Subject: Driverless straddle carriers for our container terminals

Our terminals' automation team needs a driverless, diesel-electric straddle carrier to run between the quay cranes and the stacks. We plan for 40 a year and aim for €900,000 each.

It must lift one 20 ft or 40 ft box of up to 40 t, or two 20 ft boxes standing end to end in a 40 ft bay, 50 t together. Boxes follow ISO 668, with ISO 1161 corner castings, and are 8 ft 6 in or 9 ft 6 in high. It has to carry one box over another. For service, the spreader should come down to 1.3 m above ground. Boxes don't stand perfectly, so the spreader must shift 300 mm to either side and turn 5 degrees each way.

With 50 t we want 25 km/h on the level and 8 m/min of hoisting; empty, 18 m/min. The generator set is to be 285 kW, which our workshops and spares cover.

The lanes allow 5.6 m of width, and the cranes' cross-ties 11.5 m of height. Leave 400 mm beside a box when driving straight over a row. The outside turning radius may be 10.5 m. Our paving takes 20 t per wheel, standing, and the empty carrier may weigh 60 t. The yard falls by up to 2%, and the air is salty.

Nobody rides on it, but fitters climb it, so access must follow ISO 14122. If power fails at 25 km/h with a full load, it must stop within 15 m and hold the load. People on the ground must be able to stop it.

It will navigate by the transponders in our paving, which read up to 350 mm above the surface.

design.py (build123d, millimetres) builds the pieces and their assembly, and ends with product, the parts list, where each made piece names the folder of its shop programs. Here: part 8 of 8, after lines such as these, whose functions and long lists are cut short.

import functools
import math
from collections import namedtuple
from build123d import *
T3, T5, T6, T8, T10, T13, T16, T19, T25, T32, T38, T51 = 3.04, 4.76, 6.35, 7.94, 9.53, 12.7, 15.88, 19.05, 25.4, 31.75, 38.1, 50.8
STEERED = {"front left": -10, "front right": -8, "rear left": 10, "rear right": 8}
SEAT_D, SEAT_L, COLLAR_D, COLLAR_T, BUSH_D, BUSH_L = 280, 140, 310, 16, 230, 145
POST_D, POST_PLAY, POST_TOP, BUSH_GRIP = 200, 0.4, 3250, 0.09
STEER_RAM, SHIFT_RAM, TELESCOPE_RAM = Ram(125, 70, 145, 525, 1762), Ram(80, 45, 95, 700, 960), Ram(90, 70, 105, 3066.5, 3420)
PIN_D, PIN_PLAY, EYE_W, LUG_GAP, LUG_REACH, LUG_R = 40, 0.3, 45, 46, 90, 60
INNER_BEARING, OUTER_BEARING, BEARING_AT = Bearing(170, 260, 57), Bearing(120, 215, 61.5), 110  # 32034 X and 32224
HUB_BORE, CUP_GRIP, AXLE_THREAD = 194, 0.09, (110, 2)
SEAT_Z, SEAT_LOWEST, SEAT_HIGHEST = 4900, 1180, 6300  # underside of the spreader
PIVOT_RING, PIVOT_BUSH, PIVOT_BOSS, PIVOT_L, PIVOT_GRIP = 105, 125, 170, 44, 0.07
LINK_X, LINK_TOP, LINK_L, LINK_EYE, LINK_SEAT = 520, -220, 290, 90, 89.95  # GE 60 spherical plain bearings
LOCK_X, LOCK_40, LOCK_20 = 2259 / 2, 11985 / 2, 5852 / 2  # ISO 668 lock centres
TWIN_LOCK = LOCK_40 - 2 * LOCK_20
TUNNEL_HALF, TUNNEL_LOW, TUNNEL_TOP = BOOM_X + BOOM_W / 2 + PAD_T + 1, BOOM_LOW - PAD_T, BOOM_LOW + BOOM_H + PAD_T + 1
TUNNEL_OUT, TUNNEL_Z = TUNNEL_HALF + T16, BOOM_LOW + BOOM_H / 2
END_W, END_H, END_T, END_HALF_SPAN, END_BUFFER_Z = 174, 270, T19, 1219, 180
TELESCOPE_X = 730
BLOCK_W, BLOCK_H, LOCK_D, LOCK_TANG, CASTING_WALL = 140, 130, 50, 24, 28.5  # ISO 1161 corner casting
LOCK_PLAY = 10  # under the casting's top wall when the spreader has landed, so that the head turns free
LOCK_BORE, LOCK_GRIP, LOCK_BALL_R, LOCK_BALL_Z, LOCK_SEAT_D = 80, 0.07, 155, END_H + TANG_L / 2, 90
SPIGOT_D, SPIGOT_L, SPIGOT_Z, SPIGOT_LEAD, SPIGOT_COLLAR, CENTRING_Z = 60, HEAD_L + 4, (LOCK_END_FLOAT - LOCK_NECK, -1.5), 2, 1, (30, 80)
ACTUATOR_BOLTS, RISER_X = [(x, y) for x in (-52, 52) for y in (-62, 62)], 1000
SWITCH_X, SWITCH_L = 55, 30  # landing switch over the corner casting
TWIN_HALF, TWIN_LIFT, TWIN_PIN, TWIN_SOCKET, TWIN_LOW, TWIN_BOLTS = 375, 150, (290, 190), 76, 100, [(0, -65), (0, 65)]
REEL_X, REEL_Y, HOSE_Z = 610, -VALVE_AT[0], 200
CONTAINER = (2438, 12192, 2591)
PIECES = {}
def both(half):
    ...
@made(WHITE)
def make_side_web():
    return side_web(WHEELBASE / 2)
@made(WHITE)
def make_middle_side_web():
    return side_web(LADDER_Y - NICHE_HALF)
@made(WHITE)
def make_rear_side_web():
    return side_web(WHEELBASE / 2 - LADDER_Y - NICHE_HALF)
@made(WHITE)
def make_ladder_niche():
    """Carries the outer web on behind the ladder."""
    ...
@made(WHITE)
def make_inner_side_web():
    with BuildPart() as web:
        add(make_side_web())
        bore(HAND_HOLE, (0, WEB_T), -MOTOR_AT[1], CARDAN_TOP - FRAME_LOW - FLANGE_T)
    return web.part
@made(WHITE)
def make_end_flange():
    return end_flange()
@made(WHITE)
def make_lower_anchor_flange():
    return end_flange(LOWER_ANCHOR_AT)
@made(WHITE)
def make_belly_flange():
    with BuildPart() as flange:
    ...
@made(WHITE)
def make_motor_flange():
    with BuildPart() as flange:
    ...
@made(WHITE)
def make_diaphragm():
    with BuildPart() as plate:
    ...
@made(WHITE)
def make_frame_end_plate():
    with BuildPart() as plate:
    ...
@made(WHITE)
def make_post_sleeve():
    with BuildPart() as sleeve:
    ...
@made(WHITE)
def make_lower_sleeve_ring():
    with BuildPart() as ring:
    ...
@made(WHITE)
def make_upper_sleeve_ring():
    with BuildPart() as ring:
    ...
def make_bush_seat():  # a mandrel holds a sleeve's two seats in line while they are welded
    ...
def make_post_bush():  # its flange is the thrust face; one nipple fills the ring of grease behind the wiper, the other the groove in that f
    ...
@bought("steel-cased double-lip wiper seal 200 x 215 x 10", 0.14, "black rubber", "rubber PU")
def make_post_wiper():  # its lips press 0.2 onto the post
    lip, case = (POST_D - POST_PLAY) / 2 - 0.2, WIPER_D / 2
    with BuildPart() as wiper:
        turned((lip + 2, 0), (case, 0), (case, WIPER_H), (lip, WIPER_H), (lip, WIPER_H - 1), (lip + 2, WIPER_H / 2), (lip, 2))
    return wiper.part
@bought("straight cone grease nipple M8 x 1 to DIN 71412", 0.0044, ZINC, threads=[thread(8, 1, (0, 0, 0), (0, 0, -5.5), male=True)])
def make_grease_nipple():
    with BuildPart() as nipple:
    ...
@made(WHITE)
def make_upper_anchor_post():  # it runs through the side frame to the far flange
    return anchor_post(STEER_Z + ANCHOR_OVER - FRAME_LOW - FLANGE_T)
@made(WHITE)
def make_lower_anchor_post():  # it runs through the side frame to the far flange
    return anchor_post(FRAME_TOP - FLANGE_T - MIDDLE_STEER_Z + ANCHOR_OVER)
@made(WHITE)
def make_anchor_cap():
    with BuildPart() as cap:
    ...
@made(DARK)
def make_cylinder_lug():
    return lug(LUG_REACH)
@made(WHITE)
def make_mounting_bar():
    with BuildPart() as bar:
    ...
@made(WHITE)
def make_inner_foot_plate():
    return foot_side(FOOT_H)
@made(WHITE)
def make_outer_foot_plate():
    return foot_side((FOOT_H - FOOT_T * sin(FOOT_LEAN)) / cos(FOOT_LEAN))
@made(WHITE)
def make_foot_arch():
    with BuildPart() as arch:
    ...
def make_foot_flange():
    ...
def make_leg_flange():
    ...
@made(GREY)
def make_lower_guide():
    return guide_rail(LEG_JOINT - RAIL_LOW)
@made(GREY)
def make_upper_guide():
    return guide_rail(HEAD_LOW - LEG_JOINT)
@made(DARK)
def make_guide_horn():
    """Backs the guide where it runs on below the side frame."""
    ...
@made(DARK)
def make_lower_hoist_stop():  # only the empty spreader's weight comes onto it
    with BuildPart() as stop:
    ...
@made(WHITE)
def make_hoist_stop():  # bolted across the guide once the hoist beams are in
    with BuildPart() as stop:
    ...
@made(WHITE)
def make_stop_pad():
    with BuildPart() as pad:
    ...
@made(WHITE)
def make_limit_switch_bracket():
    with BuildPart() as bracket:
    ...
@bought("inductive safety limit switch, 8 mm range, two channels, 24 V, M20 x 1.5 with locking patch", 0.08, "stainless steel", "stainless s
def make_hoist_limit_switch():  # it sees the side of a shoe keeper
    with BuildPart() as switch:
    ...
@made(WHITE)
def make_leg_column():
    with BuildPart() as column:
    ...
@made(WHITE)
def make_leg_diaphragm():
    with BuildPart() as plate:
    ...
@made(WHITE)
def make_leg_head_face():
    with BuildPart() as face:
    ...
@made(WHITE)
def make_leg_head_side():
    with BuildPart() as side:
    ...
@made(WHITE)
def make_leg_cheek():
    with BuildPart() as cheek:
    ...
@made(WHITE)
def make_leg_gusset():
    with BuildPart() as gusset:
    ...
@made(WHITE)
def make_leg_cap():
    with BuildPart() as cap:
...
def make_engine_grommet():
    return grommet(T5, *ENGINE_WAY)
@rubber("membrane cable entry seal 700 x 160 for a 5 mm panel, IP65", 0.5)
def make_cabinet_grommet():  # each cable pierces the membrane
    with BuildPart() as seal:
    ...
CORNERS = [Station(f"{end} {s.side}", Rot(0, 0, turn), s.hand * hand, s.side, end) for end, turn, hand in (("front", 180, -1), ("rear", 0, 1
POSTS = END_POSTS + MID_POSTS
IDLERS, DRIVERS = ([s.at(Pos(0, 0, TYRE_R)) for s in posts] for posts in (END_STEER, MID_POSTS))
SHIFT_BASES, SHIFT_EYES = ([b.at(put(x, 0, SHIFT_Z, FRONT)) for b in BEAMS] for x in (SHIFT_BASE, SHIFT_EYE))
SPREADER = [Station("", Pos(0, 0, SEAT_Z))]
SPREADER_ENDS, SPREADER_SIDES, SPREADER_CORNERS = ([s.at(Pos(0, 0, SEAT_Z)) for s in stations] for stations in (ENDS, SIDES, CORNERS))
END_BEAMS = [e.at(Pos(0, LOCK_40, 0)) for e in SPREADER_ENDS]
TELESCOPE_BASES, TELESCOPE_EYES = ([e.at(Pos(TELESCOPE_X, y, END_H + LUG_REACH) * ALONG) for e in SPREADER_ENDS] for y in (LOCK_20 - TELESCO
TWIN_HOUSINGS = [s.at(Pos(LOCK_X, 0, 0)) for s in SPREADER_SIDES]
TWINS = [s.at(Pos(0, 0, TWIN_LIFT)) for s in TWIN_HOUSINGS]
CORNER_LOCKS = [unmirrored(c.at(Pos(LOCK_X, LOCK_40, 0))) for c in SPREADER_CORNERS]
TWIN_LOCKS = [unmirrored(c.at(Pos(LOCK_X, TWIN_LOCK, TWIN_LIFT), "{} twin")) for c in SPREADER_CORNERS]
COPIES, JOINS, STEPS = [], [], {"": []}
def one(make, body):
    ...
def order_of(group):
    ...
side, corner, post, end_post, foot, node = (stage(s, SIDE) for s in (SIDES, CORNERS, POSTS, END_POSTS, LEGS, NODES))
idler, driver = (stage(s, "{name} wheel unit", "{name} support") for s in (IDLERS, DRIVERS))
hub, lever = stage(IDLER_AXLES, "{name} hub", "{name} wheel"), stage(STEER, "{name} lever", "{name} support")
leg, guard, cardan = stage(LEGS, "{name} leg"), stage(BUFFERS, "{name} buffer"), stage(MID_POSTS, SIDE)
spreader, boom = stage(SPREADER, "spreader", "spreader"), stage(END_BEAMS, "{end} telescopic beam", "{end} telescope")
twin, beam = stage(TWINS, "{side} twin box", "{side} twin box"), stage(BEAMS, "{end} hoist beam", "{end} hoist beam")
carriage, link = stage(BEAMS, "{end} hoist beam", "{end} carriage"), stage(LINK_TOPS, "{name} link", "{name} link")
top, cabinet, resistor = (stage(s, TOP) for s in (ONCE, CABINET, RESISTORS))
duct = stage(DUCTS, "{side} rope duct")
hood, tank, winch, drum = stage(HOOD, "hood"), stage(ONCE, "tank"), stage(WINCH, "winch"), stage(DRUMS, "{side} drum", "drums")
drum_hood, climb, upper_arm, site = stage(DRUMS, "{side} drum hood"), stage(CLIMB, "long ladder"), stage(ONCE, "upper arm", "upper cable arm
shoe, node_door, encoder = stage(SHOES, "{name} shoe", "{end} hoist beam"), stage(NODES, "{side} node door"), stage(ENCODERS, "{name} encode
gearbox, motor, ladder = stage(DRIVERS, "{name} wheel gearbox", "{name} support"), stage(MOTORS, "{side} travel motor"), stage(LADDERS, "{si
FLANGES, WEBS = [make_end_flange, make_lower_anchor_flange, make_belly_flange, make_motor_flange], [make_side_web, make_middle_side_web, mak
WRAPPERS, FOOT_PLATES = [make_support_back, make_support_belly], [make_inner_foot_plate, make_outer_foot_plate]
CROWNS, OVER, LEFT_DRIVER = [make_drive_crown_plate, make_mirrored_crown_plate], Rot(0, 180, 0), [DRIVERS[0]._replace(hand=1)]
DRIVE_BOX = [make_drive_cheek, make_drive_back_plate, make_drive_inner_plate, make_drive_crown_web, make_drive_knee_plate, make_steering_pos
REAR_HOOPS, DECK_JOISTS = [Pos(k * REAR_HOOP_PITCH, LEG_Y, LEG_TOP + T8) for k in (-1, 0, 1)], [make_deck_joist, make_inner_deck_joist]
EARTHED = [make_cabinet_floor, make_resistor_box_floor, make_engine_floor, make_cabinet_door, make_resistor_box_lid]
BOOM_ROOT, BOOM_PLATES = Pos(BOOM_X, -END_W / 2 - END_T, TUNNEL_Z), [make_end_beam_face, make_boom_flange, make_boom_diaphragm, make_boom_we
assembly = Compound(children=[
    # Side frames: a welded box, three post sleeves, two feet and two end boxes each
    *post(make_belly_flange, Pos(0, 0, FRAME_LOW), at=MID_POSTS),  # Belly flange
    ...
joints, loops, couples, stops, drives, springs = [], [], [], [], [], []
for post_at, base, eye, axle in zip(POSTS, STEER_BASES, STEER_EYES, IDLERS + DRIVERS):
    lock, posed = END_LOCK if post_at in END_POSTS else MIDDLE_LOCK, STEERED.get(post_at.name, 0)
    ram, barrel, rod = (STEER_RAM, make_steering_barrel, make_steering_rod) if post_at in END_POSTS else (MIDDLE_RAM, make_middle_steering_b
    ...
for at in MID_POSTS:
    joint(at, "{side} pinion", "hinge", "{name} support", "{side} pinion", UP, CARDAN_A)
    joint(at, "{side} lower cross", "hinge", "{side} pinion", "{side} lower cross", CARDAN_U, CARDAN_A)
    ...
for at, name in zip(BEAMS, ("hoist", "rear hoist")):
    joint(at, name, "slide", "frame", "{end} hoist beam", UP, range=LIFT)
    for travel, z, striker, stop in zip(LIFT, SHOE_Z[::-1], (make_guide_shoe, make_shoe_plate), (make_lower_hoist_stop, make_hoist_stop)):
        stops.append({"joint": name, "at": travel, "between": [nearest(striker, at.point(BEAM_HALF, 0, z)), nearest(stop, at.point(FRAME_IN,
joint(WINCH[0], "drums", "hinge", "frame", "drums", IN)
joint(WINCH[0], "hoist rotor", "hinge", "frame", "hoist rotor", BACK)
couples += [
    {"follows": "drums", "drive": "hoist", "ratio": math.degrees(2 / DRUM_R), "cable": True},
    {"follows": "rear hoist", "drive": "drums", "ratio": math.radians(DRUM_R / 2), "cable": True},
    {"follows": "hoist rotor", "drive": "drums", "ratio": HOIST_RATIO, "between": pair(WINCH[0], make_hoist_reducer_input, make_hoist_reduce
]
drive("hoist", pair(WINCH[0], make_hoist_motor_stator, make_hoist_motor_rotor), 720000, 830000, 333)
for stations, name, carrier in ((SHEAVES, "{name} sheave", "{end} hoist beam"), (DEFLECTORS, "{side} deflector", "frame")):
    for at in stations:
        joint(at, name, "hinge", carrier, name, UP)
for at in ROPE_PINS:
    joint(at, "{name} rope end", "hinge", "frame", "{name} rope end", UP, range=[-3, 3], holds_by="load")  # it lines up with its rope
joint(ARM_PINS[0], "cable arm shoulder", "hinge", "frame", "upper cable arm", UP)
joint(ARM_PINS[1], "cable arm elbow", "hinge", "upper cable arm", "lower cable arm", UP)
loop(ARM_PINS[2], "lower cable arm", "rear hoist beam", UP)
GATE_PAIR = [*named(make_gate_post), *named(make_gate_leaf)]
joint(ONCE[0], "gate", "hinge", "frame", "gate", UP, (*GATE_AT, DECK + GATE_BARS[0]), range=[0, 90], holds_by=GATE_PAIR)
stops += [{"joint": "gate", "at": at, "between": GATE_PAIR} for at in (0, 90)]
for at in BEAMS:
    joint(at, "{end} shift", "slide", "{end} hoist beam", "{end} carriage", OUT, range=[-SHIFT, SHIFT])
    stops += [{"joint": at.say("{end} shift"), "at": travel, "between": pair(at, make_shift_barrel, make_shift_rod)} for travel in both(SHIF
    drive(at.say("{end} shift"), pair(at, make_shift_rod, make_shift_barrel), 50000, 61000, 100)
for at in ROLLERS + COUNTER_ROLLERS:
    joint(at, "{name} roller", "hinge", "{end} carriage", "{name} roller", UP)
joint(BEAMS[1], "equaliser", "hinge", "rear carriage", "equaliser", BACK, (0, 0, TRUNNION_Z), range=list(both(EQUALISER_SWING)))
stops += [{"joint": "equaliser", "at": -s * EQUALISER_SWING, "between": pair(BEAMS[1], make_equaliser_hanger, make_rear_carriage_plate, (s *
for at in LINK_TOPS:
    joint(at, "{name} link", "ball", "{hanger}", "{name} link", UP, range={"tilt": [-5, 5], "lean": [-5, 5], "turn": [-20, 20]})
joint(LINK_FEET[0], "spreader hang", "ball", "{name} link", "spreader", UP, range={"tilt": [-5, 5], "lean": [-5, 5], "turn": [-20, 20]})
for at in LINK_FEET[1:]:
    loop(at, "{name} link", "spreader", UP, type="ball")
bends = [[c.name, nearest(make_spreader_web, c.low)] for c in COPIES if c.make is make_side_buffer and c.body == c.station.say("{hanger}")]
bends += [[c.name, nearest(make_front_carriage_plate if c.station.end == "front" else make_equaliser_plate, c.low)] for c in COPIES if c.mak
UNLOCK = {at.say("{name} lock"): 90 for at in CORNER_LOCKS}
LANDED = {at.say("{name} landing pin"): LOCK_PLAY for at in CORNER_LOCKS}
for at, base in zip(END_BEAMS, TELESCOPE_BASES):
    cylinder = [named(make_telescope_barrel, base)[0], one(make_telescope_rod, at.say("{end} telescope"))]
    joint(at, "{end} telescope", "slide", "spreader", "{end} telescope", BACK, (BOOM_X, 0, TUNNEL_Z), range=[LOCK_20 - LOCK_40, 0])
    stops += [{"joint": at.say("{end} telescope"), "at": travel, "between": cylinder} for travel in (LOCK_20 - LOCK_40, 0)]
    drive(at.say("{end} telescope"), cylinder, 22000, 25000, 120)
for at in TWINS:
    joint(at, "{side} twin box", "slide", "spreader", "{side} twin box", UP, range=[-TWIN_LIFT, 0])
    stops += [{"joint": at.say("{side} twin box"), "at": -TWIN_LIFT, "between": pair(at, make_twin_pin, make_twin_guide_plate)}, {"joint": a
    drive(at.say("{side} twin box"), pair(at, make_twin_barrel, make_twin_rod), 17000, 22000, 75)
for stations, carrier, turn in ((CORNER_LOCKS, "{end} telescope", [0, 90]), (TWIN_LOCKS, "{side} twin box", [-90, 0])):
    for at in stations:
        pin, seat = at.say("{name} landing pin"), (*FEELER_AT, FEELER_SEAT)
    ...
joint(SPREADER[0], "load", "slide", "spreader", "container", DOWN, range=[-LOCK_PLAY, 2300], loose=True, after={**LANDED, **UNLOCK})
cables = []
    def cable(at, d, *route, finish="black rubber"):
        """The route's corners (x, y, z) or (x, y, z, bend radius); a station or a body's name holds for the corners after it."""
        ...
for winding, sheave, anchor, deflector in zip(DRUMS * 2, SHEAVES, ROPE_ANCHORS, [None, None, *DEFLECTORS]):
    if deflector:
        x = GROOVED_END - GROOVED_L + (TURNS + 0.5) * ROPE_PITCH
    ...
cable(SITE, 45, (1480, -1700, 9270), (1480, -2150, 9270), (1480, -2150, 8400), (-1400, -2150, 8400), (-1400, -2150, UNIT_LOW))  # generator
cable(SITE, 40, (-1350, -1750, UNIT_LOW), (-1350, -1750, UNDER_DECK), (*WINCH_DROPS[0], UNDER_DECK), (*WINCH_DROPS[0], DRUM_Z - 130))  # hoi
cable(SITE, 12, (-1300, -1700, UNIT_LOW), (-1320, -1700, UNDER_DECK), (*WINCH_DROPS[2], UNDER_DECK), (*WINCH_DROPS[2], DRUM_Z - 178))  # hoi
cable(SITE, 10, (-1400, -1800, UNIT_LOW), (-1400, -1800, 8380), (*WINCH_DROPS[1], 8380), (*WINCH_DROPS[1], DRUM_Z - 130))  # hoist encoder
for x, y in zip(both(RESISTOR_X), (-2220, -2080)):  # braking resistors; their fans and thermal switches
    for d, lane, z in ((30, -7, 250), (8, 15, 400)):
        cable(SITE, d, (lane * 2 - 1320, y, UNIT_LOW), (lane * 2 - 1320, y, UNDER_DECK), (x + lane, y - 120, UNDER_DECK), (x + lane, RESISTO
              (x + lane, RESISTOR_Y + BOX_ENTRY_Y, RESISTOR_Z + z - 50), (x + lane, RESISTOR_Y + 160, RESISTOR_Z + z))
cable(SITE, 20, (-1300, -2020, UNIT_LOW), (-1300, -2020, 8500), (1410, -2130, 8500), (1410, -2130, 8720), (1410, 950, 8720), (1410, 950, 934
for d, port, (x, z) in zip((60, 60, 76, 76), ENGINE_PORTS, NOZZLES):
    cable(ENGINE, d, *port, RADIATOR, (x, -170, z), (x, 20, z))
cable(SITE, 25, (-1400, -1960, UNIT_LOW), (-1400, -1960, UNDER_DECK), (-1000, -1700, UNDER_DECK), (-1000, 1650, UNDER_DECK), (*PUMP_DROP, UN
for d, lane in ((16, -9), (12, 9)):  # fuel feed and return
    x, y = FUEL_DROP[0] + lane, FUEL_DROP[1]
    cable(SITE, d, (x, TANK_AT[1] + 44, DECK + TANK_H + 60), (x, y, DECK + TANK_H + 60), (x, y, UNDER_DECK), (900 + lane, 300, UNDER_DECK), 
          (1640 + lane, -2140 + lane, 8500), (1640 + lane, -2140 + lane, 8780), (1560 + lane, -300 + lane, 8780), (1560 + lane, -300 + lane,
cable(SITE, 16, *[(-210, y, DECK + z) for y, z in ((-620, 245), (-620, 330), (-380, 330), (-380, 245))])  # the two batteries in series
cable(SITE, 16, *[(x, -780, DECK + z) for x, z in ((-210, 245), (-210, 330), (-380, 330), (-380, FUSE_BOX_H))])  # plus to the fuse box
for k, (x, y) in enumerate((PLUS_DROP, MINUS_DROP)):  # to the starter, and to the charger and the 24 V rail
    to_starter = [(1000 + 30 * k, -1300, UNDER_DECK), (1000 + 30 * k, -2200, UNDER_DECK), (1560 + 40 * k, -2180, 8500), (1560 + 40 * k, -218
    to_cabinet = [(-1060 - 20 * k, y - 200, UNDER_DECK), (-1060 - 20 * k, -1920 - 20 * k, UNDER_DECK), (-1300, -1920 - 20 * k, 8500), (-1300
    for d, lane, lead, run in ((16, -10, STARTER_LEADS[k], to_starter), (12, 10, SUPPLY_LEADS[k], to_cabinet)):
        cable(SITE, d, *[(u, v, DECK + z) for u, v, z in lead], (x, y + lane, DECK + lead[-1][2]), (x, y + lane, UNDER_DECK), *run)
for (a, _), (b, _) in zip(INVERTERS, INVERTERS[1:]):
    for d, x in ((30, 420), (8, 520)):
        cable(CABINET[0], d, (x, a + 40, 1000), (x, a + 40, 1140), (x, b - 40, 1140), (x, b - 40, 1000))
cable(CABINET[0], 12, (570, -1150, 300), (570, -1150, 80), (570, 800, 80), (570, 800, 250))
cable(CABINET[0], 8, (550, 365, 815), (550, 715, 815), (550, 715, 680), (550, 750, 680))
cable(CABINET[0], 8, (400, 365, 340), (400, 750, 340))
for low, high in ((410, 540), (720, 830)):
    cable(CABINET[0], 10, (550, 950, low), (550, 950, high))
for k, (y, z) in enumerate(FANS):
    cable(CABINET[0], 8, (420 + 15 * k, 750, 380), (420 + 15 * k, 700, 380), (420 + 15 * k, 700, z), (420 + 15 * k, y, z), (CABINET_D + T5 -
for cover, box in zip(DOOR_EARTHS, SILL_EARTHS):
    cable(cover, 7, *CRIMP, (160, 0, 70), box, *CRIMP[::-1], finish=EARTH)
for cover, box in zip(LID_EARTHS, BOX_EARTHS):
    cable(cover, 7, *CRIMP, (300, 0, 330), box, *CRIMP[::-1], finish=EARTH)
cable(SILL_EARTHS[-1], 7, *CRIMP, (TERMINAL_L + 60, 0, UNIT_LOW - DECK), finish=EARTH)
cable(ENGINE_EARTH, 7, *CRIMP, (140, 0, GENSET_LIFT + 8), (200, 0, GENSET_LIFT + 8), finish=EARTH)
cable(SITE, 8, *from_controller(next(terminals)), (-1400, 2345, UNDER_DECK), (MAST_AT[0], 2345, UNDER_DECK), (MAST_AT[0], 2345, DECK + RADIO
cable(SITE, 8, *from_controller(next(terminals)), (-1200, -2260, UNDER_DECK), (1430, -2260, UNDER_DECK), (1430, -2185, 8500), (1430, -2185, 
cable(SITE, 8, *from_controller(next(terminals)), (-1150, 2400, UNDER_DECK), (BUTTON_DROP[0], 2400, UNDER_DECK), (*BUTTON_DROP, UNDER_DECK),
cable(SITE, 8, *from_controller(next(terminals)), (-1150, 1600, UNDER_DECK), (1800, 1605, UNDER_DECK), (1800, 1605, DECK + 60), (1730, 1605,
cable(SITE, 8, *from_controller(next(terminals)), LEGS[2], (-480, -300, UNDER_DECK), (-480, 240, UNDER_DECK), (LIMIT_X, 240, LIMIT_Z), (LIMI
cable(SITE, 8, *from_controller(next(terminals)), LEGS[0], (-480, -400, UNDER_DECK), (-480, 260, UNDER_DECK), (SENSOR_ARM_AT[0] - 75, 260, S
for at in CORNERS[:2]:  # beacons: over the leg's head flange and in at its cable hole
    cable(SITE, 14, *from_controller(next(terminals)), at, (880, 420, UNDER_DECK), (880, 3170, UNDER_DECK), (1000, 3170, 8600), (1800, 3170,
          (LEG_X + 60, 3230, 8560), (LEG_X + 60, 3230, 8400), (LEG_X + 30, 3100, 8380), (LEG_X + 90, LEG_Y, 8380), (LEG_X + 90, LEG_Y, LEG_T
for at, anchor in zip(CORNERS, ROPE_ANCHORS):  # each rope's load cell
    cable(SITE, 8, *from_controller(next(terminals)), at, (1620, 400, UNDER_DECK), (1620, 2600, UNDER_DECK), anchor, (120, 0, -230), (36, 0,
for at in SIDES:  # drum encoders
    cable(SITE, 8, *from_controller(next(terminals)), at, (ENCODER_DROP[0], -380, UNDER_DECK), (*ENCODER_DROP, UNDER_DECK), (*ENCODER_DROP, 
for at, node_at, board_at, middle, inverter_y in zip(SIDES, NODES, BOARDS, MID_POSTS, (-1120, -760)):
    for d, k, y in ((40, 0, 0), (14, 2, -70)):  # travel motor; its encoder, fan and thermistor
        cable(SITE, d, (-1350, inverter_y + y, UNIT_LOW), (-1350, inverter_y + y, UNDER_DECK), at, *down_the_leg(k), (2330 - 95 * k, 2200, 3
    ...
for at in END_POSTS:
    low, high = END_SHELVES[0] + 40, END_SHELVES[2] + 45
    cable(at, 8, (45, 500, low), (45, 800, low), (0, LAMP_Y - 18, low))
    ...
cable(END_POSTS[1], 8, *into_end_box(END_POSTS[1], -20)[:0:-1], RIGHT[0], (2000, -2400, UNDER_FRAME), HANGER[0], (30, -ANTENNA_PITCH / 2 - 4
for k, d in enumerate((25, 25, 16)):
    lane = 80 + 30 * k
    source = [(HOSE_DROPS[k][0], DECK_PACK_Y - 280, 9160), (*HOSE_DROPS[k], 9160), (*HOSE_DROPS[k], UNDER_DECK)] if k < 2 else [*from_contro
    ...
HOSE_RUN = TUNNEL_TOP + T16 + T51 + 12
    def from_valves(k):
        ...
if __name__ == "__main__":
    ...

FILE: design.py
    for k, (at, base, beam_at) in enumerate(zip(SPREADER_ENDS, TELESCOPE_BASES, SHIFT_BASES)):
        y = LOCK_20 - TELESCOPE_RAM.closed + ram_ports(TELESCOPE_RAM)[1]
        cable(SPREADER[0], 20, "spreader", *from_valves(k), at, (200, 1900, HOSE_RUN), (900, 1950, HOSE_RUN), (900, y, END_H + LUG_REACH), (TELESCOPE_X + TELESCOPE_RAM.tube / 2 + 12, y, END_H + LUG_REACH))
        cable(SPREADER[0], 20, "spreader", *from_valves(2 + k), at, (150, REEL_Y, HOSE_RUN), (460, REEL_Y, HOSE_RUN), (460, REEL_Y, TUNNEL_Z + 70))
        port = ram_ports(SHIFT_RAM)[1]
        cable(SPREADER[0], 20, "spreader", *from_valves(4 + k), at, (-100, 2000, HOSE_RUN), (-100, 2300, 1450), beam_at, "{end} carriage", (port, 250, 150), (port, 0, 150), (port, 0, SHIFT_RAM.tube / 2 + 12))
        cable(at, 20, "spreader", (REEL_X, REEL_Y + 10, TUNNEL_Z - 185), (REEL_X, 2000, HOSE_Z), END_BEAMS[k], "{end} telescope", (REEL_X, -400, HOSE_Z), (REEL_X, 0, HOSE_Z),
              (RISER_X, 0, END_H - 90), (RISER_X, 0, END_H + 60), (LOCK_X - 58, 0, END_H + 60))
        to_actuator = [(900, 18, 76), (RISER_X, 18, 170), (RISER_X, 18, END_H + 45), (LOCK_X - 55, 18, END_H + 45)]
        cable(END_BEAMS[k], 12, "{end} telescope", *to_actuator[::-1], *[(-x, y, z) for x, y, z in to_actuator])
    for at in CORNER_LOCKS:  # landing switches
        cable(at, 5, "{end} telescope", (SWITCH_X, 0, SWITCH_L + 1), (SWITCH_X, 0, 205), (30, -50, 215), (RISER_X - LOCK_X, -18, 215), (RISER_X - LOCK_X, -18, END_H + 30), (-55, -18, END_H + 30))
    for at, corner_at in zip(TWIN_LOCKS, CORNERS):
        y = (TWIN_HALF - TWIN_LOCK - 7) * corner_at.hand
        cable(at, 5, "{side} twin box", (SWITCH_X, 0, SWITCH_L + 1), (SWITCH_X, 0, 238), (SWITCH_X, y, 238), (SWITCH_X, y, END_H + 30), (20, 55 * corner_at.hand, END_H + 30))
    for k, at in enumerate(TWIN_HOUSINGS):
        roof = TUNNEL_TOP + T13
        cable(SPREADER[0], 20, "spreader", *from_valves(6 + k), at, (-950, -250, HOSE_RUN), (-250, 0, HOSE_RUN), (0, 0, roof + 130), (0, 0, roof + 8))
        for y in (-1, 1):
            cable(SPREADER[0], 12, "spreader", *from_valves(8 + k), at, (-950, 30 * y - 320, HOSE_RUN), (-250, 200 * y, HOSE_RUN), (0, 200 * y, roof + 80), (0, 200 * y, roof - 40),
                  TWINS[k], "{side} twin box", (0, 330 * y, END_H + 150), (0, 330 * y, END_H + 45), (0, (TWIN_LOCK + 58) * y, END_H + 45))
    SET_DOWN = CONTAINER[2] + LOCK_PLAY - SEAT_Z
    STRAIGHT = {at.say("{name} steer"): -STEERED.get(at.name, 0) for at in POSTS}
    PLUMB = {"front left link.lean": 0, "rear right link.lean": 0, "front left link.turn": 0}
    PRESS_FITS = [
        (make_idler_hub, "JS7", [((b.outside - CUP_GRIP) / 2, 0, z) for b, z in zip((INNER_BEARING, OUTER_BEARING), both(BEARING_AT))]),
        (make_hub_cap, "js7", [(OUTER_BEARING.outside / 2, 0, -6)]),
        (make_bush_seat, "JS7", [(BUSH_D / 2, 0, -SEAT_L / 2)]),
        (make_equaliser_boss, "JS7", [((PIVOT_BUSH - PIVOT_GRIP) / 2, 0, 0)]),
        (make_post_bush, "js7", [((BUSH_D + BUSH_GRIP) / 2, 0, -BUSH_L / 2)]),
        (make_suspension_link, "JS7", [(x, LINK_SEAT / 2, 0) for x in both(LINK_L / 2)]),
        (make_lock_block, "JS7", [(0, -LOCK_BORE / 2, BLOCK_H / 2)]),
        (make_lock_seat, "js7", [((LOCK_BORE + LOCK_GRIP) / 2, 0, BLOCK_H - 20)]),
        (make_guide_spigot, "js7", [(SPIGOT_D / 2, 0, sum(CENTRING_Z) / 2)]),
    ]
    product = {
        "name": "Automated container straddle carrier",
        "yearly": 40,

        "pieces": PIECES,
        "bodies": {body: [c.name for c in COPIES if c.body == body] for body in dict.fromkeys(c.body for c in COPIES)},
        "joins": JOINS,  # welds are MAG fillet and butt welds
        "joints": joints,
        "loops": loops,
        "couples": couples,
        "stops": stops,
        "springs": springs,
        "bends": bends,
        "drives": drives,
        "rolls": {"along": [0, -1, 0], "wheels": [[at.say("{name} wheel"), one(make, at.say("{name} wheel"))] for stations, make in ((IDLERS, make_idler_tyre), (DRIVERS, make_drive_tyre)) for at in stations]},
        "tools": [{"on": one(make_spreader_flange, "spreader"), "at": [0, 0, SEAT_Z + TUNNEL_LOW - T16], "payload_kg": 50000}],  # two 20 ft containers on all eight locks
        "carries": [{"on": [one(make_twistlock, at.say("{name} lock")) for at in CORNER_LOCKS], "newtons": 392400}],  # one container of 40 t
        "tolerances": {
            **{make.title: {"features": [{"at": list(at), "size": band} for at in seats]} for make, band, seats in PRESS_FITS},
            "together": [[make_lever_hub.title, make_steering_post.title], [make_foot_flange.title, make_leg_flange.title], [make_axle_boss.title, make_stub_axle.title]],
        },
        # Supply rails
        #   460 V three-phase, 360 A: generator set to the rectifier's fuses and main contactor, cable 45. Every power cable has an earth core.
        #   700 V DC, 430 A: rectifier to the three inverters, cables 30; its chopper feeds two 4 ohm resistors, cables 30.
        #   460 V auxiliary, 90 A: rectifier to the two steering packs (28), the spreader's pack (25) and the radiator fan (20).
        #   24 V, 100 A: two 12 V 225 Ah batteries, through the master switch and its fuses, to the starter (16), and to the rectifier's charger
        #   and the safety controller's fused outputs (12).
        #   180 bar: a power pack on each side frame for steering and wheel brakes, and one on the deck for the spreader.
        # Drivers and inputs
        #   Each travel motor: its own inverter, 400 A peak, cable 40 down a rear leg; encoder, fan and thermistor, cable 14.
        #   Hoist motor: its own inverter, cable 40; brake on the inverter's brake output, cable 12; encoder, cable 10.
        #   Drum encoders, rope load cells, hoist limit switch and gate switch: safety controller, two channels each, cables 8.
        #   Radio, load scanner, three cabinet fans, two resistor fans and engine controller: cables 8. Red beacons: cables 14.
        #   Steering cylinders and wheel brakes: the packs' CAN valves, hoses 20 and 16; the bus, cable 10, runs through the middle encoder.
        #   End steering encoders, scanners, bumpers and transponder reader: the sensor boxes, cables 8, on a two-channel trunk, cable 14.
        #   Head lamps, red lamps and amber beacons: the node boards' four outputs, 3.8 A a side, cables 12.
        #   Three stop buttons: each on a four-core cable 8 of its own to two inputs of the safety controller, which opens the main contactor,
        #   removes the inverters' torque and drops the brake valves, so that springs close the hoist brake and the brakes of all six wheels.
        #   Shift, telescope and twin cylinders, lock actuators, their encoders and the landing switches: the spreader's valve bank,
        #   with a section for each of the six cylinders and each of the four pairs of locks, fed by hoses 25 and cable 16 on the folding arm.
        "cables": cables,
        "order": order_of(""),
        "show": [
            {"move": STRAIGHT, "seconds": 0.7},
            {"move": {"roll": 2500, **STRAIGHT}, "seconds": 1.2},
            {"move": {"front shift": 250, "rear shift": 250}, "seconds": 0.6},
            {"move": {"front shift": 300, "rear shift": -300, **PLUMB, "front left link.turn": 7.6}, "seconds": 0.6},
            {"move": {"front shift": 0, "rear shift": 0, **PLUMB, "hoist": SET_DOWN}, "seconds": 1.2},
            {"move": {"hoist": SET_DOWN - LOCK_PLAY, "load": -LOCK_PLAY, **LANDED}, "seconds": 0.2},
            {"move": UNLOCK, "seconds": 0.4},
            {"move": {"hoist": SET_DOWN, "load": 0, **dict.fromkeys(LANDED, 0)}, "seconds": 0.2},
            {"move": {"hoist": SET_DOWN + 2300, "load": 2300}, "seconds": 1.2},
            {"move": {"front telescope": LOCK_20 - LOCK_40, "rear telescope": LOCK_20 - LOCK_40}, "seconds": 1.1},
        ],
        "spec": {"grams": 52e6, "watts": 285000, "use": "vehicle, outdoor"},
    }
